**Kick-off: six-axis robot arm with gripper**

Our customer supplies handling cells to builders of spring and bar-working machines. They bolt the robot into cells of their own, so it must arrive as one unit that fits their floor plate, supply and teaching routine. We plan 1,000 a year.

**Work.** Flat steel bars 60 mm wide, up to 800 mm long and 7 kg, held at two places. The distance between these changes from batch to batch, anywhere from 160 to 200 mm, with nobody in the cell. The gripper mostly hangs down, and tilts up to 45° to load a machine. A bar must not drop when current or air fails.

**Arm**
- Payload at the flange 20 kg, gripper included; reach 1,811 mm from the upright axis to the wrist centre.
- Swing of at least 150° each way. The three main axes reach 150°/s, the three wrist axes 300°/s.
- Repeatability ±0.1 mm at the flange.
- At most 300 kg with gripper, for the cell's platform.

**Fits**
- Floor plate 400 mm wide, with four M16 anchors on a 290 mm square and two 12 mm dowels. Plugs and leads may overhang at the rear.
- Tool flange with the ISO 9409-1-63-4-M6 hole pattern, since some builders bring their own tools. Our gripper must come off and go back without new teaching.
- Supply from the customer's cabinet, which also holds the amplifiers: three-phase 200 V, 1 kW on average, and air at 6 bar.
- Builders often add a 6 mm blow-off hose. Give it somewhere to run across the gripper.

**Surroundings.** Coolant mist, scale and grinding dust. The wrist is to meet IP67, the rest of the arm IP54.

**Cost.** Works cost of €13,000 for arm and gripper, without the cabinet. Processes and suppliers are open.

# The design

**What 20 kg at full stretch asks**

I start with the links, because they set every torque. The shoulder axis stands 150 mm forward of the upright axis, the lower arm is 790 mm long, and the wrist lies 835 mm out and 250 mm up from the elbow. Stretched out, that gives 150 + 790 + √(250² + 835²) = 1,811.6 mm. The 250 mm offset leaves room for the forearm's roll gearing above the elbow motor.

I estimate the gripper at 12 kg with its centre 0.1 m below the flange. That leaves 8 kg for a bar 0.31 m below it. The wrist centre is another 0.1 m up, so the load's centre lies about 0.3 m beyond it. With estimated link masses, J2 must hold 9.81 × (20×1.96 + 5×1.66 + 20×1.3 + 30×0.85 + 42×0.4) = 1,140 N m. A balancing spring or a parallel link would relieve it. But a 3 kW motor of 11 N m on a 156:1 cycloidal reducer is rated at 1,370 N m on the axis, so I save the balancer and its pivots.

By the same sum J3 needs about 390 N m and has 495, from 1.5 kW and 141:1. J1 carries no weight, only inertia. At about 195 kg m², its peak of 2,450 N m gives 12.6 rad/s², or full speed in 0.3 s. It uses the same motor as J2.

Each kilogram at the wrist costs J2 16 N m. So the large housings from the lower arm outward are cast in A356, while base and turret are grey iron, which is cheap and stiff where weight does no harm. At 1,000 a year, dies for castings this size would not pay, so all nine are sand-cast. That asks for draft, cores and mostly 3 mm of stock on machined faces. The load-carrying aluminium ones are heat-treated to T6. The shoulder and elbow covers have shapes that sheet can't follow, so they are moulded in ABS with 3 mm walls. Flat sheet covers are laser-cut.

**Three axes in a slim wrist**

Held level, the full load puts 9.81 × (12×0.2 + 8×0.41) = 56 N m on J4 and J5. At the 45° asked for it is 39 N m, and up to 3 more because the bar hangs 52 mm off the J6 axis.

For J4 I could buy a fourth reducer, a hollow one. The cost aim decides against it. Two spur stages, 13:110 and 14:108, give 65.3:1 and a rated 78 N m from a 400 W motor, and they leave a 50 mm passage through the spindle for the wrist motors' leads. The price is backlash. Flanks are ground after hardening, and a countershaft is picked for each casing, so that the last mesh keeps about 1 arcmin.

J5 and J6 could be driven from behind the elbow by concentric shafts. These would fill the passage and need long tubes with bearings. I put both 400 W motors inside the forearm instead. They cost J3 only 1.7 × 9.81 × (0.60 + 0.42) = 17 N m. J5 runs through a spur pair and a 45:1 hypoid set, 72:1 in all, rated 60 N m. J6 runs through two spur pairs, a 12:1 hypoid set and an 18:30 bevel pair, 51.2:1 in all. Turning bar and gripper, about 0.7 kg m², up to 300°/s in 0.1 s takes 37 N m; J6 has 42 rated and 60 peak. The hypoid and bevel sets are bought lapped in pairs.

The forearm is sealed, so the rear motor has no moving air. It hangs on a 40 × 30 mm aluminium spar, which leads its heat forward: 0.139 / (167 × 0.0012) = 0.7 K/W.

A one-sided wrist would be slimmer, but one bearing would take the whole tilting moment when the forearm is rolled. The fork has a crossed roller bearing on the left and a ball bearing on the right, 118 mm apart, so 56 N m becomes a pair of forces of about 470 N. The ball bearing floats, so the two don't fight.

**Cables that twist 170°**

An outside loop round the base would sweep the cell floor, so the harness goes up the middle. J1's reducer is hollow, and a fixed tube with 53 mm clear bushes takes a 40 mm bundle. The bundle is clamped on the axis 55 mm above the floor. An outer lead at 17.5 mm radius needs √(335² + (2.97×17.5)²) − 335 = 4 mm more length at the end of the swing. The clamp leans 35°, so the bundle rises in a bow, and that bow is the slack. The twist reaches 170° in 0.335 m, or 507°/m, so all leads must be torsion cable rated 270° on 0.5 m.

Hoses and leads for the gripper leave a valve box on the elbow in one outside conduit. Leading them through the wrist would look cleaner, but every tool change would mean threading them. A spring between two guides on the forearm draws the slack back.

J1's stop must bear the drive's peak: 2,450 / 0.158 = 15.5 kN. On a post 20 × 36 mm, about 40 mm above its root radius, that is 260 MPa, below yield for S355. A full-speed crash bends the post, which two screws release.

**Holding a 60 mm bar twice**

Each grip is a pair of fingers closed by a 32 mm air cylinder. Electric grippers would save the hoses, but they cost more and need a brake or a self-locking drive to hold, where an air grip needs only a spring. The piston drives a wedge with slots at 9°, which spread two levers. From 400 N, each finger would get 200/tan 9° × 30/169 = 224 N without friction; I count on 165 N. Four nitrile pads at a dry friction of 0.5 then hold 330 N, over four times the weight of 8 kg; coolant will lower that. The rollers see about 1.3 kN each, so the wedge is 42CrMo4 and the rollers are ground bearing steel. Two guide pins keep side load off the piston rod.

Closed fully, the pads stand 58 mm apart, so a 60 mm bar is gripped before the piston bottoms. Open, the toes leave 68 mm. Closed on the bar, they reach about 5 mm under it as a catch.

For the spacing, two motors would allow separate positions that nobody asked for. One 100 W servo turns a screw with a right-hand and a left-hand nut, and both grips ride on one rail along a 50 mm square aluminium tube. They move from 140 to 224 mm apart. The gripper's plates are milled from 6061, because most carry seats, slots or reamed holes.

An adapter stays on the flange. The gripper leaves it by four M6 screws and returns to a pilot and a diamond pin. On its top plate a bent wire eye takes the builder's own hose.

**Building and servicing it**

Turret, J1 reducer and cable tube go onto the base first, then J2, the lower arm, the elbow with J3 and J4, and the forearm. The wrist is built on a bench with both motors, slid into the forearm and held by six M6 screws from the front, so it comes out the same way. The harness is drawn in before the covers close. J1's and J2's motors lie behind one cover with four screws.

**Check against the brief**

- Payload 20 kg: met by calculation to 45° of tilt. Held level, a full load takes 56 of J5's rated 60 N m, which leaves little in hand, so the gripper must be weighed before that is allowed.
- Reach: met, 1,811 mm.
- Swing: met, 170° each way.
- Speeds: met, 175°/s or more on the main axes and 360°/s or more on the wrist.
- Mass: met, 262 kg with the gripper estimated.
- Floor plate and flange: met; the foot is 343 mm wide and both hole patterns fit. The flange's bore is 50 mm, wider than the standard's, so a builder's own pilot needs a ring.
- Supply: voltage and air met; all seven motors are for 200 V, and at 6 bar a cylinder pushes 482 N, of which I use 400. The cabinet must also give 24 V for brakes and valves and 5 V for encoders, which the customer has yet to confirm.
- Bars and spacing: met, 8 kg and 140 to 224 mm; the grip on wet bars is to be tested.
- No drop: missed. The valves spring to closed, non-return fittings trap the air and every motor has a brake. How long the air holds is to be tested, and a hose torn between valve and cylinder lets it out at once. So before release each grip needs a spring that holds the bar without air, on wet pads too. The model doesn't have this spring yet. The test on wet bars will show how strong it must be, and whether the cylinder, which pulls 415 N at most at 6 bar, can still open against it. Its place has to be worked out too: above the open wedge only 1.5 mm is free, but below the pivot plate the levers stand 63 mm apart.
- Builder's hose: met, with a 16 mm eye.
- Repeatability, IP67 and IP54, average power, and gripper return without teaching: to be tested. Before the IP67 test the fork's right-hand bearing, which has only its own seals, needs a lip seal and an O-ring under its cap.
- Scale and dust on the gripper: open. Its rail and ball screw need a cover, which the model lacks.
- €13,000: not costed; suppliers' prices must settle it before release. Sand castings, J4's spur gears, the missing balancer and air grips serve it.

Some weak spots stay open. An emergency stop on J2 puts about 3,800 N m on J1's bearings: J2's peak of 3,400, and some 2.9 kN of pull 150 mm forward of the axis. That is above their running 2,450 N m, though within the 4,900 N m that they bear momentarily. With the gripper on, the controller must keep J5 within 90° of straight, so the gripper hangs plumb only while the forearm is level or dips. We must ask the customer whether any pick-up or loading place needs more. The conduit holds J6 to about 270° each way, and to less with the wrist bent right down; how much less must be measured before the controller's limits are set. The outside conduit can snag, so its path must be tried with the customer's own moves. To take the gripper right away its hoses and leads must be freed one by one, until a multi-way coupling is drawn in at the crossbar. The twisting harness needs a life test.

design.py (build123d, millimetres) builds the pieces and their assembly, and ends with product, the parts list, where each made piece names the folder of its shop programs. Its other words: bodies: what moves as one, the first standing still; joins: how the copies of a body hold; joints: a tree, each at 0 in the pose drawn; loops: pins that close a linkage; couples: gears, screws, belts and cables; cables: drawn only; order: each copy with the way it comes from, and how far; show: about six seconds of the product at work; stands: false if it is held, hung or bolted down; mounted: what a wall, door or bench holds; slack: loose by nature, but captive; along: threaded on before the wire is fixed; yearly: how many are made in a year; spec: the ratings, loads, sizes and flows of such a product; drives: what moves each axis; tools: tool points with their payload; tolerances: datums, sizes and fits that matter, by piece. Part 1 of 6:

FILE: design.py
"""Six-axis industrial robot, 20 kg at 1811 mm, with a twin pneumatic gripper on a servo-set crossbar."""

import math
from collections import namedtuple
from contextlib import contextmanager
from functools import cache
from types import SimpleNamespace
from typing import NamedTuple

from build123d import *


class Side(NamedTuple):
    """A flat face: the way it looks and its level on that axis. A spot on it is the other two coordinates, in the order x, y, z."""

    way: str
    level: float

    @property
    def sign(self):
        return 1 if self.way[0] == "+" else -1

    @property
    def normal(self):
        return Vector(*(self.sign * (axis == self.way[1]) for axis in "XYZ"))

    @property
    def plane(self):
        return {"X": Plane.YZ.offset(self.level), "Y": Plane.XZ.offset(-self.level), "Z": Plane.XY.offset(self.level)}[self.way[1]]

    def up(self, height):
        return Side(self.way, self.level + self.sign * height)

    def back(self, thickness=0):
        """The face that looks the other way, so far behind this one."""
        return Side("+-"[self.sign > 0] + self.way[1], self.level - self.sign * thickness)

    def at(self, spot=(0, 0), turn=0):
        plane, (u, v) = self.plane, polar(1, turn)
        return Location(Plane(plane.from_local_coords(tuple(spot)), plane.x_dir * u + plane.y_dir * v, self.normal))

    def all(self, spots):
        return [self.at(spot) for spot in spots]


def polar(radius, angle, about=(0, 0)):
    return (about[0] + radius * math.cos(math.radians(angle)), about[1] + radius * math.sin(math.radians(angle)))


def circle_of(count, diameter, first=0, about=(0, 0)):
    return [polar(diameter / 2, first + 360 * k / count, about) for k in range(count)]


def grid(us, vs, about=(0, 0)):
    return [(about[0] + u, about[1] + v) for u in us for v in vs]


def centres(pinion, wheel):
    return pinion.module * (pinion.teeth + wheel.teeth) / 2


def clip_loop(bore):
    """The middle of a P-clip's loop: beside its screw, and above its foot."""
    return bore / 2 + 7, bore / 2 + 1.1


Gear = namedtuple("Gear", "module teeth width shift thinned", defaults=[0, 0.03])  # shift, and what is ground off the teeth for backlash, in modules
Ring = namedtuple("Ring", "bore outside width")
Key = namedtuple("Key", "width height length sunk")
Spline = namedtuple("Spline", "size module teeth")
Bolts = namedtuple("Bolts", "count circle size")
Servo = namedtuple("Servo", "frame length flange pilot circle screw shaft reach collar key rotor plug")
Reducer = namedtuple("Reducer", "outside flange pilot pilot_length carrier bore case_bolts carrier_bolts")

# ---------------------------------------------------------------- axes and pose
J2_FORWARD, J2_HEIGHT = 150, 525
ARM_LENGTH, ELBOW_OFFSET, FOREARM_LENGTH, FLANGE_DISTANCE = 790, 250, 835, 100
LEAN, DIP = 25, 7
WORLD = Location()
ARM = Pos(0, -J2_FORWARD, J2_HEIGHT) * Rot(-LEAN, 0, 0)
ELBOW = ARM * Pos(0, 0, ARM_LENGTH) * Rot(LEAN + DIP, 0, 0)
FOREARM = ELBOW * Pos(0, 0, ELBOW_OFFSET)
FORK = FOREARM * Pos(0, -FOREARM_LENGTH, 0)
WRIST = FORK * Rot(-DIP, 0, 0)
TOOL = WRIST * Pos(0, 0, -FLANGE_DISTANCE)
CENTRE, J2_AXIS, J3_AXIS, J4_AXIS = (0, 0), (-J2_FORWARD, J2_HEIGHT), (0, ARM_LENGTH), (0, ELBOW_OFFSET)

# ---------------------------------------------------------------- shop standards
PITCH = {3: 0.5, 4: 0.7, 5: 0.8, 6: 1, 8: 1.25, 10: 1.5, 12: 1.75}
CLEAR = {3: 3.4, 4: 4.5, 5: 5.5, 6: 6.6, 8: 9, 10: 11, 12: 13.5, 16: 18}
HEAD = {3: 5.5, 4: 7, 5: 8.5, 6: 10, 8: 13, 10: 16, 12: 18}
COUNTERBORE = {3: 6.5, 4: 8, 5: 10, 6: 11, 8: 15, 10: 18, 12: 20}
SINK = 2.24  # ISO 10642 head, in diameters
DRILL_POINT = 140
STOCK, FIXTURE_HOLE = 3, 6  # on cast faces that are machined; holes by which a casting is screwed to its fixture
PLAY, TIGHT = 0.04, 0.02  # a pilot is so much under its bore, a pressed shaft so much over
WIDE_PLAY, FIT = 0.1, 0.01  # of a pilot over 100 across; a bearing's ring sits so tight
PIN = 6
PIN_SEAT = PIN - TIGHT  # the hole that a dowel is pressed into, from an undersize reamer
CLOCK_SLOT = (PIN + 2, PIN + 0.06)  # it takes the dowel of a reducer, and points at the pilot
DOWEL = 16  # the length of a dowel that stands half in each of two pieces
LEAD_IN = 0.5
DRAFT = 1.5
CLAMP_GAP = 0.2  # under a piece that is screwed down on a bearing's split ring
END_ROOM = 0.5  # beside the sliding ring of a bearing that steadies a shaft without locating it
LIP_GRIP = 0.3  # a lip seal is so much over its bore, and under its shaft
GROMMET_GRIP, BUFFER_GRIP = 1.5, 0.5  # a sealing grommet is so much over its hole, a buffer sleeve so much under its pin
GASKET, GASKET_GAP, FOAM, FOAM_GAP = 1, 0.8, 3, 2  # nitrile sheet and self-adhesive closed-cell foam: as cut, and as squeezed
CLINCH = {3: (4.2, 6.3, 1.5), 4: (5.4, 7.9, 2), 5: (6.4, 8.7, 2)}  # self-clinching nuts: hole, body, height
HARD_WASHERS = {6: Ring(6.4, 11, 1.6), 8: Ring(8.4, 15, 1.6), 10: Ring(10.5, 18, 1.6), 12: Ring(13, 20, 2)}  # ISO 7092
COVER_WALL, SHEET = 3, 2
PLUG_THREAD, SMALL_PLUG, PLUG_PITCH, PLUG_LENGTH = 10, 8, 1, 8  # DIN 906 grease plugs
PORT, PORT_PITCH, PORT_DEPTH = 9.73, 0.907, 7  # G1/8

# ---------------------------------------------------------------- bought drives
KEY_8, KEY_6, KEY_5, KEY_3 = Key(8, 7, 25, 4), Key(6, 6, 20, 3.5), Key(5, 5, 16, 3), Key(3, 3, 14, 1.8)
LARGE = Servo(frame=130, length=235, flange=13, pilot=110, circle=145, screw=8, shaft=24, reach=44, collar=8, key=KEY_8, rotor=76, plug=22)
MEDIUM = Servo(frame=100, length=175, flange=9, pilot=80, circle=115, screw=6, shaft=19, reach=36, collar=6, key=KEY_6, rotor=56, plug=18)
SMALL = Servo(frame=60, length=135, flange=8, pilot=50, circle=70, screw=4, shaft=10, reach=30, collar=4, key=KEY_3, rotor=32, plug=14)
J4_SERVO = SMALL._replace(shaft=14, key=KEY_5)
TINY = Servo(frame=42, length=120, flange=5, pilot=30, circle=46, screw=4, shaft=8, reach=25, collar=4, key=None, rotor=20, plug=10)
MOTOR_PILOT = 3
J1_REDUCER = Reducer(250, 38, 206, 20, 170, 64, Bolts(16, 228, 10), Bolts(12, 140, 12))
J2_REDUCER = Reducer(244, 25, 196, 43, 160, 42, Bolts(16, 222, 10), Bolts(12, 126, 12))
J3_REDUCER = Reducer(170, 36, 138, 22, 120, 34, Bolts(16, 154, 6), Bolts(9, 86, 10))
CARRIER_PROUD, CARRIER_PILOT, CARRIER_THREAD = 6, 4, 24
CASE_GRIP, CARRIER_GRIP = 14, 20  # metal under the heads of the reducers' bolts
O_CORD, O_GROOVE, O_SET_BACK = 2, (2.8, 1.6), 8
THIN_CORD, THIN_GROOVE = 1.5, (2, 1.2)
MOTOR_SEAT_DEPTH = MOTOR_PILOT + O_GROOVE[1]  # an O-ring lies under the pilot
GREASE_ROOM, SUMP, SUMP_SEAL = 8, 50, 60  # behind the J2 and J3 reducers, and in front of their carriers
J2_INPUT_LENGTH, J3_INPUT_LENGTH = 90, 74

# ---------------------------------------------------------------- base
FOOT, FOOT_THICK = 343, 24
ANCHORS = grid((-145, 145), (-145, 145))  # M16
FOOT_DOWELS, FOOT_DOWEL = grid((-100, 100), (-150,)), 12  # they set the robot on its floor plate, and in the fixture in which its axes are mastered
TRANSPORT_EYES, TRANSPORT_EYE = grid((-151, 151), (-98, 98)), 12  # four slings to one hook lift the whole robot
FLOOR = Side("-Z", 0)
TURRET_FOOT = Side("-Z", 320)
J1_FACE = TURRET_FOOT.up(J1_REDUCER.flange + CARRIER_PROUD)
BASE_TOP = J1_FACE.back(CARRIER_PILOT)
COLUMN_FOOT, COLUMN_TOP, BASE_WALL, DECK_HOLE = 136, 123, 12, 96
BASE_REAR, BASE_BOX, BASE_WINDOW, BASE_BOX_AT = Side("+Y", 190), (196, 222), (158, 184), (0, 143)
BASE_DECK_FIXTURE, BASE_FOOT_FIXTURE = BASE_TOP.up(STOCK).all(circle_of(4, 183)), FLOOR.back(FOOT_THICK).all(grid((-158, 158), (-62, 62)))
PANEL_SCREWS = grid((-88, 88), (-101, -34, 34, 101), BASE_BOX_AT) + grid((-30, 30), (-101, 101), BASE_BOX_AT)
PANEL_SEAT, PANEL_THICK, CONNECTOR_DEPTH = BASE_REAR.up(GASKET_GAP), 5, 22
BATTERY_AT, AIR_INLETS, EARTH_AT = (-16, 88), grid((62,), (114, 90)), (62, 66)
Connector = namedtuple("Connector", "at length cut_out screws")
POWER_CONNECTOR = Connector((0, 152), 120, (112, 35), grid((-65, 65), (-16, 16)))  # size 24 B bulkhead housing
SIGNAL_CONNECTOR = Connector((0, 214), 73, (65, 35), grid((-41.5, 41.5), (-16, 16)))  # size 10 B bulkhead housing
CONNECTORS = {"Main connector": POWER_CONNECTOR, "Signal connector": SIGNAL_CONNECTOR}
JUNCTION, JUNCTION_AT, JUNCTION_SCREWS = (76, 28, 20), (-26, 67), grid((-44, 44), (0,))
BATTERY_SCREWS = grid((-40, 40), (-32, 32))
# The whole bundle, in its sleeve, is clamped on the J1 axis near the floor; from there to the turret's clip nothing holds it, and it is free to twist.
# The clamp leans, so that the bundle rises in a slight bow: this is the slack that the outer leads take up as they wind round the axis.
HARNESS, HARNESS_CLAMP_AT, HARNESS_LEAN = 40, (0, 55), 35
HARNESS_BEND, HARNESS_BOW = 56, 140  # radii before the clamp, where the bundle lies still, and after it
HARNESS_FORK = 386  # where the arm's bundle parts from the leads of the J1 and J2 motors
RISER_KNEE, RISER_NOSE, RISER_LEG, RISER_LEG_END, RISER_SCREWS = 110, 12, (98, 132), -18, grid((-11, 9), (105, 125))  # the bracket that carries the clamp
ARM_HARNESS, ARM_SLEEVE = 32, 36  # the bundle that goes on up the arm, and the sleeve round its loop at the elbow
STAY, STAY_X, STAY_LEG, STAY_SCREWS, SIGNAL_STAY_DROP, SIGNAL_CLIP_Y = (58, 66), -15, 18, grid((-11, 11), (-11,)), 18, 140
LOCK_WASHER, LUG, LUG_LENGTH, EARTH_WIRE = Ring(4.3, 8, 1.5), Ring(4.3, 8, 0.8), 16, 4
# Each hard stop bears its drive's peak torque. A crash at full speed bends its piece of S355, which is renewed: J1's post, or the pin of J2 or J3.
Stop = namedtuple("Stop", "sleeve head shank seat boss")
J1_PIN, J2_PIN, J3_PIN = Stop(Ring(25, 31, 26), 27, 36, 55, 80), Stop(Ring(22, 48, 26), 26, 28, 60, 50), Stop(Ring(20, 26, 26), 23, 20, 30, 46)
J1_STOP_AT, J1_STOP_TOP = (0, 158), TURRET_FOOT.back(J1_PIN.seat + 13)
J1_LUG, J1_LUG_HEIGHT, J1_LUG_ROOT = (20, 36), 85, 11
J1_LUG_FOOT, J1_LUG_SUNK, J1_LUG_SCREWS, J1_LUG_GRIP = (100, 22), 10, grid((-36, 36), (0,)), 20
CONSOLE_TOP, CONSOLE_WIDE, CONSOLE_FRONT = Side("+Z", 242), 140, -180
J1_LUG_AT, J1_LUG_SEAT = (0, -J1_STOP_AT[1]), CONSOLE_TOP.up(-J1_LUG_SUNK)

# ---------------------------------------------------------------- turret and J1
J1_PINION, J1_WHEEL = Gear(2, 26, 18), Gear(2, 98, 16)
J1_MOTOR_ANGLE = 24
J1_MOTOR_AT = polar(centres(J1_PINION, J1_WHEEL), J1_MOTOR_ANGLE)
J1_MOTOR_SEAT, J1_WHEEL_SEAT = Side("+Z", 400), Side("+Z", 356)
J1_WHEEL_BORE, J1_WHEEL_SCREWS = 84, circle_of(6, 104)
J1_BEARING, J1_BEARING_SEAT = Ring(80, 100, 10), Side("-Z", 386)
J1_SEAL, J1_SEAL_SEAT = Ring(60, 80, 8), Side("-Z", 396)
J1_GEAR_ROOM, J1_PINION_ROOM, J1_SCREW_ROOM, J1_SLEEVE_FOOT = 55, (66, 49), (22, 10), 6
TUBE_BORE, TUBE_FLANGE, TUBE_SPIGOT, TUBE_LENGTH, TUBE_SCREWS = 55, (88, 4), 8, 124, circle_of(4, 76, 45)
TUBE_BUSH, TUBE_BUSH_LIP = Ring(53, TUBE_BORE + 0.08, 10), (59, 2.5)  # one at each end keeps the turning harness off the steel
TURRET_DISC = [(0, 317), (150, 317), (149, 360, 22), (122, 386, 30), (58, 391, 5), (52, 403, 4), (0, 403)]
J2_CASE_SEAT, J2_MOTOR_SEAT = Side("-X", -83), Side("+X", -10)
J2_MOTOR_ROOM = 146
# x, front, rear, top, height of the crease, front of the foot, corner radius
SHOULDER_ROWS = [(-86, -277, -23, 652, 463, -114, 124), (-42, -272, -36, 643, 470, -130, 104), (2, -265, -50, 622, 477, -135, 62),
                 (46, -262, -53, 610, 480, -135, 30), (92, -261, -53, 609, 480, -133, 28)]
SHOULDER_FOOT = 335
NECK_ROOM = [(-200, 458), (-200, 432, 12), (-162, 390, 10), (-72, 390, 10), (-72, 458)]
SEAM_X, SEAM_KNEE, SEAM_FOOT, SEAM_GAP = 36, 533, (90, 385), 3
J2_LUG = (-83, -55)
J2_FRONT_LUG = [(-188, 327, 6), (-100, 327), (-100, 400), (-188, 380, 6)]
J2_REAR_LUG = [(26, 370), (84, 370), (66, 459, 5), (30, 459, 5)]
COVER_SIDE = [(-262, 611), (-262, 480), (-180, 386), (105, 386), (105, 611)]
COVER_FRONT = [(0, 380), (205, 380), (250, 418), (250, 620), (0, 620)]
HUMP_SIDE = [(-48, 658), (-48, 394), (138, 394), (138, 658)]
HUMP_FRONT = [(0, 388), (203, 388), (245, 424), (245, 604), (183, 662), (0, 662)]
COVER_ROUND, COVER_BLEND, COVER_NOTCH = 26, 3, (-92, 190, 406)
BACK_PLATE_SCREWS = [(-65, 545), (-65, 575), (100, 420)]
BACK_PLATE_HOLE, BACK_PLATE_WAY = (-18, 474), 50
LIFTING_EYE = Side("+Z", 650), (-58, -J2_FORWARD)  # lifts turret and base, before the arm is fitted
TURRET_CLIP = Side("+Z", 396).at((-92, 17), -90)
TURRET_PLUGS = [(Side("-X", -149).at((0, 346)), 50), (Side("+Z", 643).at((-35, 22 - J2_FORWARD)), 28), (Side("+Z", 390).at((-20, 85)), 17)]
TURRET_FIXTURE = TURRET_FOOT.up(STOCK).all([polar(132, angle) for angle in (70, 110, 160, 205)])

# ---------------------------------------------------------------- lower arm
J2_FACE = J2_CASE_SEAT.up(J2_REDUCER.flange + CARRIER_PROUD)
ARM_INSIDE, ARM_OUTSIDE, ARM_PARTING, ARM_WALL = J2_FACE.back(CARRIER_PILOT), Side("-X", -240), -150, 15
# height, outer face, front, rear; with the arm laid right back its rear flank clears the harness on the turret
ARM_ROWS = [(0, -200, -84, 84), (79, -208, -85, 72), (158, -238, -88, 65), (237, -244, -86, 62), (316, -243, -80, 61), (395, -243, -75, 60),
            (474, -243, -71, 58), (553, -243, -68, 58), (632, -238, -66, 60), (711, -206, -65, 63), (790, -190, -64, 64)]
ARM_ROUND = 24
Hub = namedtuple("Hub", "at rim nose face pocket")
J2_HUB, J3_HUB = Hub(CENTRE, 210, 180, Side("-X", -207), 152), Hub(J3_AXIS, 164, 140, Side("-X", -203), 112)
CHANNEL_WIDTH, CHANNEL_FLOOR = 52, -204
ARM_CORE_HOLES, ARM_CORE_HOLE = grid((-4,), (220, 400, 580)), 40
CHANNEL_Y, CHANNEL_COVER, CHANNEL_COVER_AT = -4, (84, 420), 400
CHANNEL_COVER_HOLES, CHANNEL_SCREWS = (grid((-35, 35), (-190, -65, 65, 190), at) for at in (CENTRE, (CHANNEL_Y, CHANNEL_COVER_AT)))
HARNESS_Y, HARNESS_CLAMPS = -12, (180, 460, 620)  # the outer two keep the bundle off the ends of the cover
ARM_EARTH = Side("-X", CHANNEL_FLOOR).at((12, 300), -90)
HUB_PLUGS = [place for hub in (J2_HUB, J3_HUB) for place in J2_FACE.up(CARRIER_GRIP + 2).all([hub.at])]  # grease outlets
J2_STOP, J2_STOP_AT, J2_PIN_TIGHT = Side("+X", -86), (0, 200), 0.03
ARM_LUG, ARM_LUG_AT = Side("+X", -75), (0, 682)  # the cast lug that the J3 stop pins meet

# ---------------------------------------------------------------- elbow, J3 and J4
J3_CASE_SEAT, J3_MOTOR_SEAT = Side("-X", -72), Side("+X", -20)
J3_DOWN, J3_UP, J3_STOP_LEAD = 75, 190, 20  # the elbow's travel from square to the lower arm; its pins meet the lug 2 degrees further on
J3_STOPS = [polar(ARM_LENGTH - ARM_LUG_AT[1], -90 + angle) for angle in (-J3_DOWN - J3_STOP_LEAD, J3_UP + J3_STOP_LEAD)]
ELBOW_HALF, ELBOW_FLOOR, J3_MOTOR_ROOM = 82, -72, (134, 118)
GEAR_CASE = [(-72, 70), (82, 70), (82, 332, 81), (-82, 332, 81), (-82, 205, 60), (-72, 150, 60)]
J4_FRONT, J4_BEARING_FACE, J4_BACK, LID_THICK = Side("-Y", -85), Side("+Y", -82), Side("+Y", -16), 18
LID_BACK, LID_FOOT, HOOD_FOOT = J4_BACK.up(LID_THICK), 84.5, 83
J4_PINION, J4_WHEEL = Gear(0.8, 13, 12, 0.4), Gear(0.8, 110, 10, -0.4)
# All made gears are ground on their flanks after hardening, to ISO 1328 grade 5. Countershafts are graded by tooth thickness in steps of 0.01,
# and one is picked for each casing that leaves the last mesh 0.015 to 0.025 of backlash: about 1 arcmin of J4.
J4_COUNTER, J4_GEAR = Gear(1.25, 14, 22, 0.4, 0.008), Gear(1.25, 108, 20, -0.4, 0.008)
COUNTER_AT = polar(centres(J4_COUNTER, J4_GEAR), -90, J4_AXIS)
J4_MOTOR_AT = polar(centres(J4_PINION, J4_WHEEL), -90, COUNTER_AT)
J4_MOTOR_SEAT, J4_ROOM_FLOOR = Side("+Y", 36), Side("+Y", -59)
J4_BEARING, J4_TAIL_BEARING, COUNTER_BEARING = Ring(80, 120, 16), Ring(60, 78, 10), Ring(12, 28, 8)
# The countershaft's blind end runs in a needle bearing BK1210 (6.4 kN static, for 2.3 kN at the peak torque) and bears on a thrust washer
THRUST_WASHER, THRUST_SUNK, THRUST_PLAY, NEEDLE_SUNK = Ring(12.25, 24, 1.5), 1, 0.5, 0.2
THRUST_SEAT = J4_ROOM_FLOOR.up(-THRUST_SUNK)
J4_SEAL, J4_TAIL_SEAL = Ring(90, 110, 12), Ring(60, 72, 7)
PASSAGE = 50  # clear bore of the J4 spindle and the flange
SPINDLE_HEAD, SPINDLE_TAIL, RETAINER = 22, 86, Ring(110, 156, 16)
RETAINER_SCREWS, FOREARM_SCREWS, J4_GEAR_SCREWS = circle_of(12, 138, 15), circle_of(8, 70, 22.5), circle_of(8, 71)
J4_GEAR_HUB, J4_GEAR_WEB, COUNTER_TEETH, COUNTER_SEAT, J4_PINION_TEETH = (90, 9), 21, 9.5, 14, 53
J4_PINION_HUB, J4_PINION_SHOULDER, J4_PINION_NECK, J4_PINION_BEARING = 27, 19, (8.8, 12, 1.8), Ring(15, 32, 9)
KEYWAY_RELIEF, KEYWAY_RELIEF_AT = 6, Side("+X", J4_PINION_HUB / 2).at((0, 22.5))  # the cross hole that the slotting tool runs into
J4_SET_SCREW, COUNTER_PLAY, RETAINER_SEAL = Side("-X", -J4_PINION_HUB / 2).at((0, 14)), 0.3, 125.5
FOREARM_PIN = polar(35, 0)
LID_SCREWS = [*(polar(76, a, J4_AXIS) for a in (0, 60, 120, 180)), (-63, 170), (73, 170), (-60, 97), (70, 97)]
LID_DOWELS, LID_JACKS = [(-62, 148), (70, 200)], LID_BACK.up(-7).all([(-54, 124), (56, 186), (64, 124)])  # screws in these lift the lid off its dowels
HOOD_PILLARS = [(-48, 150), (56, 150), (-46, 236), (46, 236)]
PILLAR, PILLAR_D, PILLAR_STUD = 171, 13, 10
HOOD_WALL, HOOD_FALL, HOOD_FLANGE, HOOD_RIM = 6, 34, 16, LID_BACK.up(FOAM_GAP).back()
HOOD_REAR = LID_BACK.up(PILLAR + 8)
HOOD_GLAND, HOOD_INLET_AT, GLAND_PITCH = Ring(ARM_HARNESS, 50, 34), (0, 222), 1.5
# Two clips hold the bundle along the waist of the elbow's left side, where the lower arm swings past it; a rib in the hood takes the rear screw
ELBOW_CLIPS, CLIP_RIB = grid((-68, 158), (179,)), (14, 16)
# Sealing grommets: the hole that each sits in, and the size and place of the lead in each of its ways
Grommet = namedtuple("Grommet", "hole ways")
J3_GROMMET = Grommet(25, [(11, (0, -3.5)), (5, (0, 6.5))])
INLET_GROMMET = Grommet(25, [(d, polar(radius, angle)) for d, radius, angle in ((7, 6.5, 215), (9, 5.5, 315), (6, 7, 135), (6, 7, 55))])
OUTLET_GROMMET = Grommet(28, [(9, CENTRE), *((6, at) for at in circle_of(4, 18)), *((2.5, at) for at in circle_of(4, 20, 45))])
HOOD_WAYS, SIDE_WALL, CROWN_WALL = [(81, 28, 176), (43, 28, 313)], 6.5, 8.5  # to the J3 motor and to the valve box, and the depth of the wall at each
ELBOW_COVER_SIDE = [(-84, 236), (-84, -100), (-44, -143), (84, -143), (84, 236)]
ELBOW_COVER_FRONT = [(-70, -150), (164, -150), (164, 115), (78, 245), (-70, 245)]
ELBOW_COVER_ROUND, ELBOW_FIN = 18, (-38, -30)
ELBOW_LUGS = [(133, -79, 30, 72), (100, 56, 0, 32)]  # x and z of a cover screw, and how far its lug droops and reaches
ELBOW_PLUGS = [(Side("-Y", -ELBOW_HALF).at((-46, -32)), 26), *((side.at((-46, ELBOW_OFFSET - 8)), 14) for side in (Side("-X", -ELBOW_HALF), Side("+X", ELBOW_HALF)))]
PAD_HALF = 37

# ---------------------------------------------------------------- valve box
BOX_PAD, BOX_SCREWS = Side("+Z", 335), grid((-28, 28), (-68, -32))
BOX, BOX_AT, BOX_DECK = (190, 164), (8, -21), BOX_PAD.up(SHEET)
SADDLE_SKIRT, SADDLE_FOOT, SADDLE_ARCH = 82, 58, 116
BOX_LID, BOX_ROUND, BOX_POST, BOX_POSTS = (180, 154), 10, 50, grid((-79, 79), (-66, 66))
BOX_GASKET, SEAL_WASHER = 6, Ring(4.1, 8, 1)
BOX_INLET, BOX_OUTLET, BOX_VENT, BOX_VENT_AT = (50, 30), (66, -74), 12, (-66, -55)  # the valves exhaust into the box, and the box through its vent
COUPLER, COUPLER_AT, COUPLER_LIFT, COUPLER_SCREWS = (20, 32, 14), (60, -24), 34, grid((17,), (-8, 8))  # the tool's motor lead is unplugged here
VALVE_AT, VALVE_THICK, VALVE_TALL, VALVE_SCREWS = (-40, 9), 18, 27, grid((-8, 8), (9,))
VALVE_OUTLETS, VALVE_EXHAUSTS = (-9.5, 9.5), (-16, 16)
BOARD, BOARD_AT, BOARD_THICK, BOARD_HOLES, BOARD_LIFT = (96, 50), (-1, -68), 1.6, grid((-43, 43), (-20, 20)), 10
VALVE_COIL = 76
SIGNAL_PLUG, VALVE_PLUGS, SWITCH_PLUGS = (20, -18), grid((-31, -19), (18,)), grid((-5, 7, 19, 31), (18,))
CONDUIT, CONDUIT_BORE, GLAND = 28, 23, 32
CONDUIT_OUTLET, CONDUIT_GUIDE, CONDUIT_Y, CONDUIT_BEND = -36, 132, BOX_OUTLET[1] - BOX_AT[1], 31
(CLIP_REACH, CLIP_LIFT), CLIP_BAND = clip_loop(ARM_HARNESS), 12  # DIN 3016, for M5
ELBOW_OUT, ELBOW_ARM = 11, 18  # push-in elbow: from the port to its corner, and on to its mouth
VALVE_ELBOWS = {"Long air elbow": 25, "Air elbow": ELBOW_OUT, "Non-return elbow": ELBOW_OUT}  # on the two outlets and the supply

# ---------------------------------------------------------------- forearm, measured from the elbow
FOREARM_ROOT, FOREARM_PILOT, FOREARM_GRIP, FOREARM_WALL = Side("+Y", -101), 3, 14, 6
# y, left, right, half height, corner radius left and right
FOREARM_ROWS = [(-98, -55, 55, 55, 53, 53), (-168, -58, 52, 54, 48, 50), (-238, -70, 50, 53, 36, 47), (-308, -81, 49, 53, 25, 45), (-378, -86, 49, 53, 22, 45),
                (-448, -89, 49, 53, 22, 45), (-518, -92, 49, 53, 22, 45), (-588, -94, 49, 53, 22, 45), (-662, -96, 49, 53, 22, 45)]
HATCH, HATCH_AT, HATCH_SIZE, HATCH_WINDOW = Side("+Z", 56), (-26, -472), (84, 264), (52, 232)
HATCH_SCREWS = grid((-34, 34), (-115, 0, 115))
LEAD_LINER = Ring(44, PASSAGE + 2 + LIP_GRIP, FOREARM_GRIP - 2)  # the J5 and J6 motors' leads turn freely in it
# The tool's conduit slides through two guides under brackets on the forearm's right side. Between them a spring draws it back by a collar.
BRACKET_PAD, BRACKET_PADS, BRACKET_SCREWS = Side("+X", 57), grid((-296, -622), (-12,)), grid((-18, 18), (0,))
CONDUIT_BRACKET, BRACKET_LEG, BRACKET_SHEET, BRACKET_RISE = (100, 56), 32, 3, 20
HOLDER, HOLDER_FOOT, HOLDER_LIFT, HOLDER_SCREWS, HOLDER_X = Ring(CONDUIT + 1, 46, 24), (28, 56, 5), 30, grid((0,), (-21, 21)), 135
COLLAR, SWIVEL_BALL = Ring(CONDUIT, 42, 18), 39
RETRACTOR, RETRACTOR_FREE, RETRACTOR_COILS, RETRACTOR_SEAT = Ring(30, 35, 290), 360, 30, 3  # 27 N at rest, 104 N when 200 is drawn out
WRIST_FLANGE = [(-110, -66, 14), (62, -66, 58), (62, 66, 58), (-110, 66, 14)]
WRIST_FLANGE_THICK = 13
WRIST_SCREWS = [(x, hand * z) for x, z in ((-103, 54), (-34, 59), (24, 55)) for hand in (-1, 1)]  # driven from the front, past the straightened wrist
WRIST_SCREW_SEAT, SPOT_FACE, WRIST_DOWELS = Side("-Y", 131), 15, [(-8, 57), (-66, -57)]

# ---------------------------------------------------------------- closed needle bearing BK1210
NEEDLE_BORE = 12  # shaft diameter, inside the needles
NEEDLE_OD = 16  # outside diameter, once pressed in
NEEDLE_L = 10  # width
NEEDLE_NEEDLE = 1.5  # needle diameter
NEEDLE_N = 22  # needles
NEEDLE_WALL = 0.5  # cup wall

# ---------------------------------------------------------------- taper roller bearing 30202
TAPER_BORE = 15  # bore
TAPER_OD = 35  # outside diameter
TAPER_T = 11.75  # width in all, back to back
TAPER_B = 11  # width of the inner ring
TAPER_CW = 10  # width of the outer ring
TAPER_RI = 0.6  # inner ring: corner radius at the back, smallest
TAPER_RO = 0.6  # outer ring: corner radius at the back, smallest
TAPER_ROLLER = 4.7  # roller diameter, middle
TAPER_N = 14  # rollers
TAPER_ANGLE = 13.134  # outer raceway from the axis
TAPER_LEAN = 11.067  # roller axis from the shaft's axis
TAPER_APEX = -57.987  # height where the cones meet
TAPER_S = 65.118  # from there to the roller's middle

# ---------------------------------------------------------------- wrist drive, measured from the wrist centre
FORK_BACK, PLATE_THICK = Side("+Y", 150), 14
J5_MOTOR_SEAT = FORK_BACK.up(PLATE_THICK)
# The J6 motor's gear case stands on an aluminium spar, which leads its heat to the motor plate at 0.7 K/W.
SPAR, SPAR_LENGTH, SPAR_AT, BRACKET_THICK = (40, 30), 139, (4, -23), 45
SPAR_SCREWS, SPAR_DOWELS = ([(SPAR_AT[0] + 9 * k, SPAR_AT[1] + 7 * k * hand) for k in (-1, 1)] for hand in (-1, 1))
SPAR_END = J5_MOTOR_SEAT.up(SPAR_LENGTH)
J6_MOTOR_SEAT = SPAR_END.up(BRACKET_THICK)
FOREARM_FRONT = Side("-Y", J5_MOTOR_SEAT.level - FOREARM_LENGTH)
WRIST_PINION, WRIST_WHEEL, WRIST_HUB = Gear(1, 20, 10), Gear(1, 32, 10), (17, 8)
WRIST_CENTRES, GEAR_REACH = centres(WRIST_PINION, WRIST_WHEEL), 28
# A ring's height is that of its pitch plane over the floor of the gear room. The J6 ring stands higher, so that its pinion passes over the J5 ring's teeth.
Hypoid = namedtuple("Hypoid", "inside outside teeth ratio offset height")
J5_HYPOID, J6_HYPOID = Hypoid(80, 104, 45, 45, 28, 8.5), Hypoid(54, 72, 36, 12, -18, 11)
HYPOID_ROOM, HYPOID_FLOOR, HYPOID_WEB, J6_RING_HUB = 107, Side("-X", -58), 4, Ring(16, 30, 18)
HYPOID_PITCH, HYPOID_DEDENDUM, PINION_COLLAR = 13, 1.3, (19, 53)
J5_RING_NECK, J5_RING_FILLETS = (73, 79), (0.8, 1)  # inside and outside, where the rim joins the web: round the J6 ring, and within the retainer
J5_PINION_AT, J6_PINION_AT = ((HYPOID_FLOOR.level - hypoid.height - HYPOID_PITCH / 2, hypoid.offset) for hypoid in (J5_HYPOID, J6_HYPOID))
J5_MOTOR_ANGLE, SHAFT_ANGLE, J6_MOTOR_ANGLE = -31, -13, 70
J5_MOTOR_AT, SHAFT_AT = polar(WRIST_CENTRES, J5_MOTOR_ANGLE, J5_PINION_AT), polar(WRIST_CENTRES, SHAFT_ANGLE, J6_PINION_AT)
J6_MOTOR_AT = polar(WRIST_CENTRES, J6_MOTOR_ANGLE, SHAFT_AT)
PLATE_SCREWS = [(20, 30), (33, -12)]
BRACKET_TOP, BRACKET_SHELF, SHAFT_SEAL = Side("+Z", 33), Side("+Z", SPAR_AT[1] + SPAR[1] / 2), Ring(12, 37, 7)
# The wrist motors' leads twist over the 0.55 m from the hood's gland to this clip.
LEAD_CLIP, LEAD_CLIP_AT, LEAD_STAY_THICK, LEAD_STAY_SCREWS = 18, (15, 494), 3, grid((15,), (324, 340))
SMALL_BEARING, ANGULAR_BEARING, PINION_BEARING, GEAR_SET_SCREW = Ring(10, 22, 6), Ring(10, 26, 8), Ring(TAPER_BORE, TAPER_OD, TAPER_T), 3
SPUR_FLOOR, SPUR_SEAL = Side("+Y", 112), 2.75
CARTRIDGE, CARTRIDGE_FLANGE, CARTRIDGE_BOLTS = Ring(30, 40, 49), 6, Bolts(2, 51, 5)
CARTRIDGES = {"J5": (J5_PINION_AT, 35), "J6": (J6_PINION_AT, 135)}  # where each lies, and the angle of its two ears
LOCK_NUT, PINION_NUT = Ring(10, 18, 4), Ring(15, 25, 5)  # DIN 981 KM 0 and KM 2
BEVEL_PINION, BEVEL_WHEEL, BEVEL_OUTSIDE, BEVEL_ROOM = Gear(2.5, 18, 10), Gear(2.5, 30, 10), 75, (76, 24)
SPLINE, SPLINE_RELIEF = Spline(size=18, module=1, teeth=16), 2.5  # DIN 5480, a light press on its flanks: it joins the J6 hypoid ring to the bevel pinion
# The shims are picked at assembly: they set the contact and the backlash of the hypoid and bevel sets.
PINION_SHIM, BEVEL_SHIM, J5_SHIM, BEVEL_SPACER = Ring(15, 21, 0.2), Ring(20, 28, 0.5), Ring(70.2, 76, 0.5), Ring(20, 28, 2)
HUB_SHIM = Ring(44.2, 69, J5_SHIM.width)  # it bears the J5 ring under its screws; the shim round it is picked to nip the bearing's inner ring by 0.01

# ---------------------------------------------------------------- fork, wrist body and flange
SLOT_HALF, SLOT_DEPTH, SLOT_CROWN = 45, 114, 7  # the cast floor is crowned, and clears the swing of the flange by 4
LEFT_CHEEK, LEFT_RADIUS, RIGHT_CHEEK, RIGHT_RADIUS = Side("-X", -91), 63, Side("+X", 75), 37
# y, left, half height there, right, half height there, corner radii
FORK_ROWS = [(66, -100, 61, 75, 33, (14, 10)), (90, -103, 64, 79, 39, (11, 12)), (114, -106, 65, 75, 44, (14, 30)), (138, -107, 65, 59, 52, (16, 50))]
CAP_THICK, CAP_SPIGOT, CAP_O_RING, LEFT_COVER = 4, 5.5, -2.6, LEFT_CHEEK.at(turn=3)
LEFT_COVER_SCREWS, RIGHT_CAP_SCREWS = circle_of(8, 116), circle_of(4, 54, 45)
J5_BEARING, J5_SEAL, STUB_BEARING, BEVEL_BEARING = Ring(70, 86, 8), Ring(74, 82, 3.5), Ring(20, 42, 12), Ring(20, 37, 9)
J5_RETAINER, J5_RETAINER_SCREWS = Ring(81, 105, 3), circle_of(8, 95, 22.5)
BODY_HALF, BODY_TOP, BODY_FOOT = 43, Side("+Z", 84), Side("-Z", -42)
BODY_LEFT, BODY_RIGHT = Side("-X", -BODY_HALF), Side("+X", BODY_HALF)
# z, half width, half depth, corner radius
BODY_ROWS = [(-45, 43.4, 45, 12), (-12, 42.7, 44.3, 16), (21, 42, 43.5, 22), (54, 41.2, 42.3, 30), (87, 40, 40, 36)]
HUB_PILOT, HUB_SPIGOT, HUB_LENGTH, HUB_SCREWS = (50, 3), 44, 18, [polar(30, a) for a in (-35, 0, 35, 145, 180, 215)]
HUB_PIN, HUB_PIN_LENGTH, HUB_SEAL, J6_HOUSING_SEAL = polar(30, -90), 28, 69.5, 81.5
STUB_FLANGE, STUB_PILOT, STUB_SHOULDER, STUB_SCREWS = (40, 9), (16, 3), 15, circle_of(4, 32, 45)
STUB_JOURNAL = STUB_BEARING.bore - FIT  # 20 g6: J5's floating bearing slides over it, while its outer ring is pressed into the fork
J6_BEARING, J6_TAIL_BEARING, J6_SEAL, J6_TAIL_SEAL = Ring(60, 76, 8), Ring(55, 72, 9), Ring(72, 80, 5), Ring(55, 72, 8)
J6_HOUSING, J6_HOUSING_FLANGE, J6_HOUSING_SCREWS = Ring(71, 85, 50), 12, grid((-34.5, 34.5), (-34.5, 34.5))
J6_CLAMP, J6_NUT, J6_THREAD = Ring(71, 79, 3), Ring(60, 69, 6), 10.5
J6_BEARING_SEAT = Side("+Z", BODY_FOOT.level - J6_CLAMP.width - J6_BEARING.width)
BEVEL_SEAT, BEVEL_BORE, SHRINK_FIT = Side("+Z", -36), 56, 0.08
J6_PLUG_Z, CHEEK_PLUG = -69, Pos(0, -25, CAP_THICK + 3)
FLANGE, FLANGE_SCREWS, FLANGE_PIN = Ring(PASSAGE, 80, 7), circle_of(4, 63, 45), polar(31.5, 0)  # ISO 9409-1-63-4-M6, with a wider bore

# ---------------------------------------------------------------- tool, measured from the flange
ADAPTER_THICK, ADAPTER_SPIGOT, TOOL_PIN, TOP_PLATE_THICK = 10, (40, 3), (-32, 0), 10
# The adapter stays on the flange. The tool comes off it whole, by four screws that lie before and behind the crossbar, and goes back on its pilot and diamond pin.
ADAPTER_HALF, ADAPTER_FRONT, ADAPTER_REAR, TOOL_SCREWS = 45, -42, 68, grid((-10, 10), (-33,)) + grid((-36, 36), (58,))
BAR, BAR_WALL, BAR_ENDS = 50, 6, (-234, 252)
TOP_PLATE = [(BAR_ENDS[0], 0, 1), (-200, 0, 12), (-188, -24, 4), (-52, -24, 12), (-28, ADAPTER_FRONT, 12), (28, ADAPTER_FRONT, 12), (52, -24, 12), (232, -24, 4), (232, 50, 4),
             (ADAPTER_HALF, 50, 8), (ADAPTER_HALF, ADAPTER_REAR, 8), (-ADAPTER_HALF, ADAPTER_REAR, 8), (-ADAPTER_HALF, 50, 8), (BAR_ENDS[0], 50, 1)]
PLATE_TOP = Side("+Z", -ADAPTER_THICK)
BAR_TOP = PLATE_TOP.up(-TOP_PLATE_THICK)
BAR_UNDER, BAR_FRONT, BAR_MIDDLE = BAR_TOP.back(BAR), Side("-Y", 0), (BAR / 2, BAR_TOP.level - BAR / 2)
BAR_SCREWS, BAR_DOWELS = grid((-170, -115, 100, 190), (15, 35)), grid((-145, 145), (BAR / 2,))
END_PLATE, END_PLATE_THICK, END_PLATE_SCREWS = Side("-X", BAR_ENDS[0]), 6, grid((10, 40), (PLATE_TOP.level - TOP_PLATE_THICK / 2,))
RAIL, RAIL_SINK, RAIL_SCREWS = (360, 15, 10), 4.5, grid(range(-160, 161, 40), (0,))  # size 15 miniature profile rail
CARRIAGE, CARRIAGE_SCREWS = (58.8, 32, 16), grid((-12.5, 12.5), (-12.5, 12.5))
SCREW_AT, SCREW_D, SCREW_LEAD = (BAR / 2, -90), 12, 4
DRIVE_BLOCK, TAIL_BLOCK, BLOCK_HEIGHT = (-234, -190), (160, 180), 42
DRIVE_BLOCK_SCREWS, TAIL_BLOCK_SCREWS = grid((-216, -204), (10, 40)), grid((173,), (10, 40))
SPACER_LENGTH, COUPLING, COUPLING_X, COUPLING_SCREWS, SET_SCREW = 29, Ring(8, 20, 30), -248, grid((0,), (5, 25)), 4
SCREW_BEARING_X, KEY_SLOT = DRIVE_BLOCK[0] + MOTOR_PILOT, (6, 21)
BALL_NUT, BALL_NUT_FLANGE, BALL_NUT_SCREWS = Ring(SCREW_D, 24, 40), (40, 30, 10), circle_of(4, 32, 45)
NUT_HOUSING, NUT_HOUSING_SCREWS = (24, 44), grid((0,), (13, 37))
UNIT_X, UNIT_Y, SPREAD_RANGE = 100, -52, (-30, 12)
POSTS = {"left": (-61, -37), "right": (-37, 37)}
POST, POST_SCREW_Z, POST_FOOT_Y = (22, 40), (-30, -62), (-56, -36)
SLIDE_BACK, SLIDE_THICK, SLIDE_TOP = Side("+Y", -CARRIAGE[2]), 10, -22
SLIDE_FRONT = SLIDE_BACK.back(SLIDE_THICK)
DECK, DECK_THICK, DECK_SCREWS = Side("+Z", -68), 10, grid((-8, 8), (-73,))
CYLINDER, CYLINDER_LENGTH, CYLINDER_SCREWS = 47, 54, grid((-16.25, 16.25), (-16.25, 16.25))  # ISO 21287, bore 32
ROD, ROD_OUT, STROKE, PISTON, CYLINDER_PORTS = 12, 7, 10, 12, (8, 46)
SWITCH_X, SWITCH_Z, SWITCH_LENGTH = (-9.5, 9.5), (13, 21), 22
WEDGE_TOP = DECK.level - ROD_OUT - STROKE
# At the rated 400 N each finger presses with 165 N; four nitrile pads hold 330 N by friction, four times the weight of 8 kg.
WEDGE_HEIGHT, WEDGE_STEM, WEDGE_THICK, WEDGE_WING, WEDGE_ANGLE = 36, 32, 16, 8, 9
WEDGE_PIN, WEDGE_PIN_LENGTH, WEDGE_PINS = 8, 50, grid((0,), (-16, 16))  # they take the side loads off the piston rod
PIVOT_BUSH, WEDGE_BUSH, ROLLER = Ring(PIN, 8, 6), Ring(WEDGE_PIN, 10, 10), Ring(8, 12, WEDGE_WING)
JAW_PLATE, JAW_PLATE_THICK, JAW_SPINE = Side("+Z", -118), 18, 20
LEVER, LEVER_Y, LEVER_TOP, LEVER_FOOT, LEVER_FORK = 17, 40, -93, -220, 29
CAM_PIN_Z, PIVOT_Z = -100, -130
FINGER, FINGER_TOP, FINGER_TIP, FINGER_TOE, FINGER_SCREW_Z = (25, 10), -186, -322, 6, (-195, -211)
FINGER_LAP = Side("-Y", -4)  # the flat of the lever that the finger lies on
FINGER_PAD, FINGER_PAD_AT, PAD_THICK, PAD_SUNK = (21, 20), (0, -299), 2, 1
GUIDE_AT, GUIDE_WIRE, GUIDE_SUNK, GUIDE_RISE, GUIDE_REACH, GUIDE_BEND, GUIDE_EYE, GUIDE_WRAP = (-188, 25), 4, 8, 22, 74, 8, 10, 280
TOOL_EYE_AT = (220, 0)


# ================================================================ features
# Each works on the piece being built, and notes itself in FEATURES, from which the programs are written.
FEATURES = []
BASE = Side("+Z", 0)


def note(kind, **sizes):
    FEATURES.append(SimpleNamespace(kind=kind, **sizes))


def outline(corners):
    """A face through corners (u, v) or (u, v, radius)."""
    points, runs = [Vector(c[0], c[1]) for c in corners], []
    for k, (corner, p) in enumerate(zip(corners, points)):
        a, b = (points[k - 1] - p).normalized(), (points[(k + 1) % len(points)] - p).normalized()
        radius, half = corner[2] if len(corner) > 2 else 0, math.acos(max(-1, min(1, a.dot(b)))) / 2
        reach = radius / math.tan(half)
        runs.append((p + a * reach, p + (a + b).normalized() * (radius / math.sin(half) - radius), p + b * reach) if radius else (p,))
    edges = []
    for run, following in zip(runs, runs[1:] + runs[:1]):
        if len(run) == 3:
            edges.append(Edge.make_three_point_arc(*run))
        if (run[-1] - following[0]).length > 1e-6:
            edges.append(Edge.make_line(run[-1], following[0]))
    return Face(Wire(edges))


def span(u0, u1, v0, v1, radius=0):
    return outline([(u0, v0, radius), (u1, v0, radius), (u1, v1, radius), (u0, v1, radius)])

def oblong(size, radius=0, at=CENTRE):
    return span(at[0] - size[0] / 2, at[0] + size[0] / 2, at[1] - size[1] / 2, at[1] + size[1] / 2, radius)


def disc(diameter, at=CENTRE):
    return Face(Wire.make_circle(diameter / 2, Plane((*at, 0))))


def merged(faces, radius):
    """Overlapping faces as one, with the cusps between them rounded."""
    face = faces[0].fuse(*faces[1:]).clean().faces()[0]
    cusps = [v for v in face.vertices() if sum(f.outer_wire().distance_to(v) < 1e-4 for f in faces) > 1]
    return face.fillet_2d(radius, cusps)


def prism(side, face, height):
    return Solid.extrude(side.plane * face, side.normal * height)


def raised(side, face, height, mode=Mode.ADD):
    extrude(side.plane * face, amount=abs(height), dir=side.normal * math.copysign(1, height), mode=mode)


def drafted(side, face, height):
    """A boss on that outline, which narrows by the draft."""
    top = Face(face.outer_wire().offset_2d(-height * math.tan(math.radians(DRAFT)), Kind.INTERSECTION))
    return lofted(side.way, [(side.level, face), (side.up(height).level, top)], ruled=True)


def spun(corners):
    """The solid of revolution about z through corners (radius, z) or (radius, z, fillet)."""
    return Solid.revolve(Plane.XZ * outline(corners), 360, Axis.Z)


def lofted(way, sections, ruled=False):
    return Solid.make_loft([Side(way, level).plane * face.outer_wire() for level, face in sections], ruled)


def cut(tool, places=(WORLD,)):
    add([place * tool for place in places], mode=Mode.SUBTRACT)


def turned(outside, inside=None, start=0, edge=LEAD_IN):
    """A round body along z from start. outside, inside: steps (diameter, up to z), or (diameter, z, diameter there) for a cone. Its edges are chamfered."""
    def run(steps):
        levels = [start, *(step[1] for step in steps)]
        return [p for step, z in zip(steps, levels) for p in ((step[0] / 2, z), (step[-1 if len(step) > 2 else 0] / 2, step[1]))]

    loop = run(outside) + run(inside or [(0, outside[-1][1])])[::-1]
    loop, profile = [Vector(p) for k, p in enumerate(loop) if p != loop[k - 1]], []
    for before, p, after in zip(loop[-1:] + loop, loop, loop[1:] + loop[:1]):
        a, b = (p - before).normalized(), (after - p).normalized()
        size = min(edge, 0.4 * (p - before).length, 0.4 * (after - p).length)
        profile += [p - a * size, p + b * size] if size and p.X and a.cross(b).Z > 0.99 else [p]
    profile = [(p.X, p.Y) for p in profile]
    revolve(Plane.XZ * outline(profile), Axis.Z)
    note("turned", profile=profile)


def grooved(root, start, width, radius=0):
    """The radius rounds the corner at the start."""
    cut(spun([(root / 2, start, radius), (root / 2 + 3, start), (root / 2 + 3, start + width), (root / 2, start + width)]))
    note("groove", root=root, start=start, width=width, radius=radius)


def threaded(size, pitch, start, end, inside=False):
    note("thread", size=size, pitch=pitch, start=start, end=end, inside=inside)


def slab(side, face, thickness):
    """A plate of that outline under the side."""
    raised(side, face, -thickness)
    note("slab", side=side, face=face, depth=thickness)


def pocket(side, face, depth):
    raised(side, face, -depth, Mode.SUBTRACT)
    note("pocket", side=side, face=face, depth=depth)


def faced(side, face, stock=STOCK + 1):
    """Takes the stock off a face, within that outline."""
    raised(side, face, stock, Mode.SUBTRACT)
    note("faced", side=side, face=face, stock=stock)


def seat(side, diameter, depth, at=CENTRE, lead=LEAD_IN):
    """A bore with a flat floor and a lead-in."""
    r = diameter / 2
    cut(spun([(0, -depth), (r, -depth), *([(r, -lead)] if lead else []), (r + lead, 0), (0, 0)]), [side.at(at)])
    note("seat", side=side, diameter=diameter, depth=depth, at=at, lead=lead)


def gland(side, face, gap=0):
    """The groove of a thin O-ring along that outline; gap is what stays open between the two faces."""
    width, depth = THIN_GROOVE[0], THIN_GROOVE[1] - gap
    outer, inner = (face.outer_wire().offset_2d(way * width / 2) for way in (1, -1))
    raised(side, Face(outer, [inner]), -depth, Mode.SUBTRACT)
    note("gland", side=side, face=face, width=width, depth=depth)


def back_faced(side, diameter, bore, stock):
    """A face inside a casting, cut from behind through its bore."""
    raised(side, disc(diameter), stock, Mode.SUBTRACT)
    note("back face", side=side.back(), diameter=diameter, bore=bore, stock=stock)


def point_of(diameter):
    return diameter / 2 / math.tan(math.radians(DRILL_POINT / 2))


def drilled(places, diameter, depth, reamed=False, sink=0):
    """Holes that are of full size to 1 past the depth; sink is a countersink's diameter."""
    r, deep = diameter / 2, depth + 1
    mouth = [(r, r - sink / 2), (sink / 2, 0), (sink / 2, 1)] if sink else [(r, 1)]
    foot = [(0, -deep - 1 - point_of(diameter - 0.2)), (r - 0.1, -deep - 1), (r - 0.1, -deep)] if reamed else [(0, -deep - point_of(diameter))]
    cut(spun([*foot, (r, -deep), *mouth, (0, 1)]), places)
    note("hole", places=places, diameter=diameter, depth=deep, reamed=reamed, sink=sink)


def counterbored(places, diameter, depth):
    cut(spun([(0, -depth), (diameter / 2, -depth), (diameter / 2, 1), (0, 1)]), places)
    note("counterbore", places=places, diameter=diameter, depth=depth)


def tapped(places, size, depth, through=False, pitch=None, drill_depth=None):
    pitch = pitch or PITCH[size]
    depth += 2.1 * pitch * through
    core, deep = round(size - pitch, 2), drill_depth or depth + (0.5 if through else 3 * pitch)
    cut(spun([(0, -deep - point_of(core)), (core / 2, -deep), (core / 2, -depth), (size / 2, -depth), (size / 2, 1), (0, 1)]), places)
    note("tapped", places=places, size=size, pitch=pitch, depth=depth, core=core, drill_depth=deep)


def bolt_holes(side, spots, size, thickness, sunk=0):
    """Clearance holes, counterbored so deep."""
    if sunk:
        counterbored(side.all(spots), COUNTERBORE[size], sunk)
    drilled(side.up(-sunk).all(spots), CLEAR[size], thickness - sunk)


def motor_screws(motor, at=CENTRE):
    return circle_of(4, motor.circle, 45, at)


def bolt_circle(bolts, at=CENTRE):
    return circle_of(bolts.count, bolts.circle, 180 / bolts.count, at)


def clock_pin(bolts, at=CENTRE):
    """Where a dowel stands between two bolts of the circle."""
    return polar(bolts.circle / 2, 0, at)


def clock_slot(side, bolts, at=CENTRE):
    """The pilot alone centres a reducer; its dowel bears only on the flanks of this slot."""
    pocket(side, oblong(CLOCK_SLOT, CLOCK_SLOT[1] / 2, clock_pin(bolts, at)), DOWEL / 2 + 1)


def dowel_holes(side, spots, pressed=True):
    """Reamed under size for a dowel that is pressed in, or over size for one that slips in."""
    drilled(side.all(spots), PIN_SEAT if pressed else PIN + TIGHT, DOWEL / 2 + 1, reamed=True)


def tip(gear):
    return gear.module * (gear.teeth + 2 + 2 * gear.shift)


def toothed(gear, start=0):
    """Cuts the gaps of involute teeth, 20 degrees, into a blank; a tooth points along +x."""
    m, z, pressure = gear.module, gear.teeth, math.radians(20)
    base, root, top = m * z / 2 * math.cos(pressure), m * (z / 2 - 1.25 + gear.shift), tip(gear) / 2 + 0.02
    half = (math.pi / 2 + 2 * gear.shift * math.tan(pressure) - gear.thinned) / z + math.tan(pressure) - pressure

    def flank(radius, hand):
        roll = math.acos(min(1, base / radius))
        return polar(radius, hand * (180 / z - math.degrees(half - math.tan(roll) + roll)))

    low = max(base, root)
    radii = (low, 0.6 * low + 0.4 * top, top)
    edges = [Edge.make_three_point_arc(*(flank(r, hand) for r in radii)) for hand in (1, -1)]
    edges += [Edge.make_line(flank(root, hand), flank(low, hand)) for hand in (1, -1) if low > root]
    edges += [Edge.make_line(flank(root, 1), flank(root, -1)), Edge.make_three_point_arc(flank(top, 1), (top + m / 2, 0), flank(top, -1))]
    cut(prism(BASE.up(start), Face(Wire(edges)), gear.width), [Rot(0, 0, (k + 0.5) * 360 / z) for k in range(z)])
    note("teeth", gear=gear, start=start)


def keyway(bore, key, start, end):
    """DIN 6885 keyway through a hub, toward +x."""
    reach = bore / 2 + key.height - key.sunk + 0.2
    raised(BASE.up(start), span(0, reach, -key.width / 2, key.width / 2), end - start, Mode.SUBTRACT)
    note("keyway", width=key.width, reach=reach, start=start, end=end)


def keyseat(shaft, key, middle):
    """DIN 6885 keyseat in a shaft, toward +x."""
    width = key.width - TIGHT
    pocket(Side("+X", shaft / 2 + 0.1), oblong((width, key.length), width / 2, (0, middle)), key.sunk + 0.1)


def key_middle(motor):
    return motor.reach - 3 - motor.key.length / 2


def faceted(side_view, front_view, start, radius, inset):
    """A cover's body, drawn along +x: its side view with draft, cut to its front view, all edges rounded but those at the start; inset gives the room inside."""
    side, front = (Face(outline(view).outer_wire().offset_2d(-inset, Kind.INTERSECTION)) if inset else outline(view) for view in (side_view, front_view))
    with BuildPart() as body:
        extrude(Plane.YZ.offset(start) * side, amount=300, dir=(1, 0, 0), taper=DRAFT)
        extrude(Plane.XZ * front, amount=400, both=True, mode=Mode.INTERSECT)
        fillet(body.edges() - body.faces().sort_by(Axis.X)[0].edges(), radius - inset)
    return body.part


def on_skin(body, point, toward=Vector(1, 0, 0)):
    """The place on a flat face of the body nearest to the point, z looking outward and x toward that side."""
    face = min(body.faces(), key=lambda f: f.distance_to(point))
    spot = face.closest_points(point)[0]
    normal = face.normal_at(spot)
    return Location(Plane(spot, toward - normal * normal.dot(toward), normal))


# ================================================================ base
def rib(corners, root):
    """An upright rib of that side view, which thins from its root by the draft."""
    return prism(Side("+Y", -root), outline(corners), 2 * root) & drafted(BASE.up(corners[0][1]), span(0, 300, -root / 2, root / 2), max(c[1] for c in corners))


@cache
def base_outside():
    top, half, console = BASE_TOP.level + STOCK, BASE_BOX[0] / 2, CONSOLE_TOP.level
    with BuildPart() as body:
        add(lofted("+Z", [(-STOCK, oblong((FOOT, FOOT), 26)), (FOOT_THICK, oblong((FOOT - 2, FOOT - 2), 25))]))
        fillet(body.edges().group_by(Axis.Z)[-1], 4)
        add(spun([(0, 10), (COLUMN_FOOT + 24, 10), (COLUMN_FOOT + 24, FOOT_THICK - 1), (COLUMN_FOOT, FOOT_THICK + 2, 16), (COLUMN_TOP, top, 12), (0, top)]))
        add(drafted(BASE.up(-STOCK), span(-half - 7, half + 7, 60, BASE_REAR.level + 14, 12), BASE_BOX_AT[1] + BASE_BOX[1] / 2 + STOCK))
        raised(BASE_REAR.up(STOCK), oblong((FOOT, 2 * FOOT)), 20, Mode.SUBTRACT)
        gusset = rib([(110, 15), (180, 15), (179, 28), (110, 190)], 18)
        add([Rot(0, 0, angle) * gusset for angle in (45, 135, 225, 315)])
        add(Rot(0, 0, -90) * rib([(115, 15), (167, 15), (161, console - 20), (115, console - 20)], 34))
        add(lofted("+Z", [(z, span(-wide / 2, wide / 2, front, -94, 6)) for z, wide, front in ((console - 110, 30, -160), (console - 50, CONSOLE_WIDE, CONSOLE_FRONT), (console, CONSOLE_WIDE, CONSOLE_FRONT))], ruled=True))
    return body.part


@cache
def base_room():
    ceiling = J1_FACE.level - CARRIER_GRIP - 2
    with BuildPart() as room:
        add(spun([(0, -40), (COLUMN_FOOT - BASE_WALL + 3, -40), (COLUMN_TOP - BASE_WALL, ceiling, 20), (DECK_HOLE / 2, ceiling, 5), (DECK_HOLE / 2, 330), (0, 330)]))
        raised(BASE_REAR.up(40), oblong(BASE_WINDOW, 12, BASE_BOX_AT), -180)
        raised(BASE_REAR.up(-18), span(-76, 76, FOOT_THICK - 4, 80, 10), -150)
    return room.part


def make_base():
    with BuildPart() as base:
        add(base_outside())
        cut(base_room())
        faced(FLOOR, oblong((FOOT + 4, FOOT + 60), 12))
        faced(BASE_TOP, disc(FOOT))
        faced(BASE_REAR, span(-BASE_BOX[0] / 2 - 12, BASE_BOX[0] / 2 + 12, -12, BASE_BOX_AT[1] + BASE_BOX[1] / 2 + 12, 12))
        pocket(CONSOLE_TOP, oblong((J1_LUG_FOOT[0] + WIDE_PLAY, J1_LUG[1] + 22), 9, J1_LUG_AT), J1_LUG_SUNK)
        tapped(J1_LUG_SEAT.all(moved(J1_LUG_SCREWS, J1_LUG_AT)), 12, 28)
        seat(BASE_TOP, J1_REDUCER.carrier, CARRIER_PILOT)
        clock_slot(J1_FACE.back(), J1_REDUCER.carrier_bolts)
        bolt_holes(J1_FACE.up(CARRIER_GRIP + 2), bolt_circle(J1_REDUCER.carrier_bolts), 12, CARRIER_GRIP + 2, 2)
        drilled(FLOOR.back(FOOT_THICK).all(ANCHORS), CLEAR[16], FOOT_THICK)
        counterbored(FLOOR.back(FOOT_THICK).all(ANCHORS), 34, 2)
        drilled(FLOOR.all(FOOT_DOWELS), FOOT_DOWEL, FOOT_THICK, reamed=True)
        counterbored(FLOOR.back(FOOT_THICK).all(TRANSPORT_EYES), 34, 2)
        tapped(FLOOR.all(TRANSPORT_EYES), TRANSPORT_EYE, FOOT_THICK, through=True)
        drilled(BASE_DECK_FIXTURE, FIXTURE_HOLE, CARRIER_GRIP + 12)
        drilled(BASE_FOOT_FIXTURE, FIXTURE_HOLE, FOOT_THICK + STOCK, sink=FIXTURE_HOLE + 2 * LEAD_IN)
        tapped(BASE_REAR.all(PANEL_SCREWS), 5, 12)
    return base.part
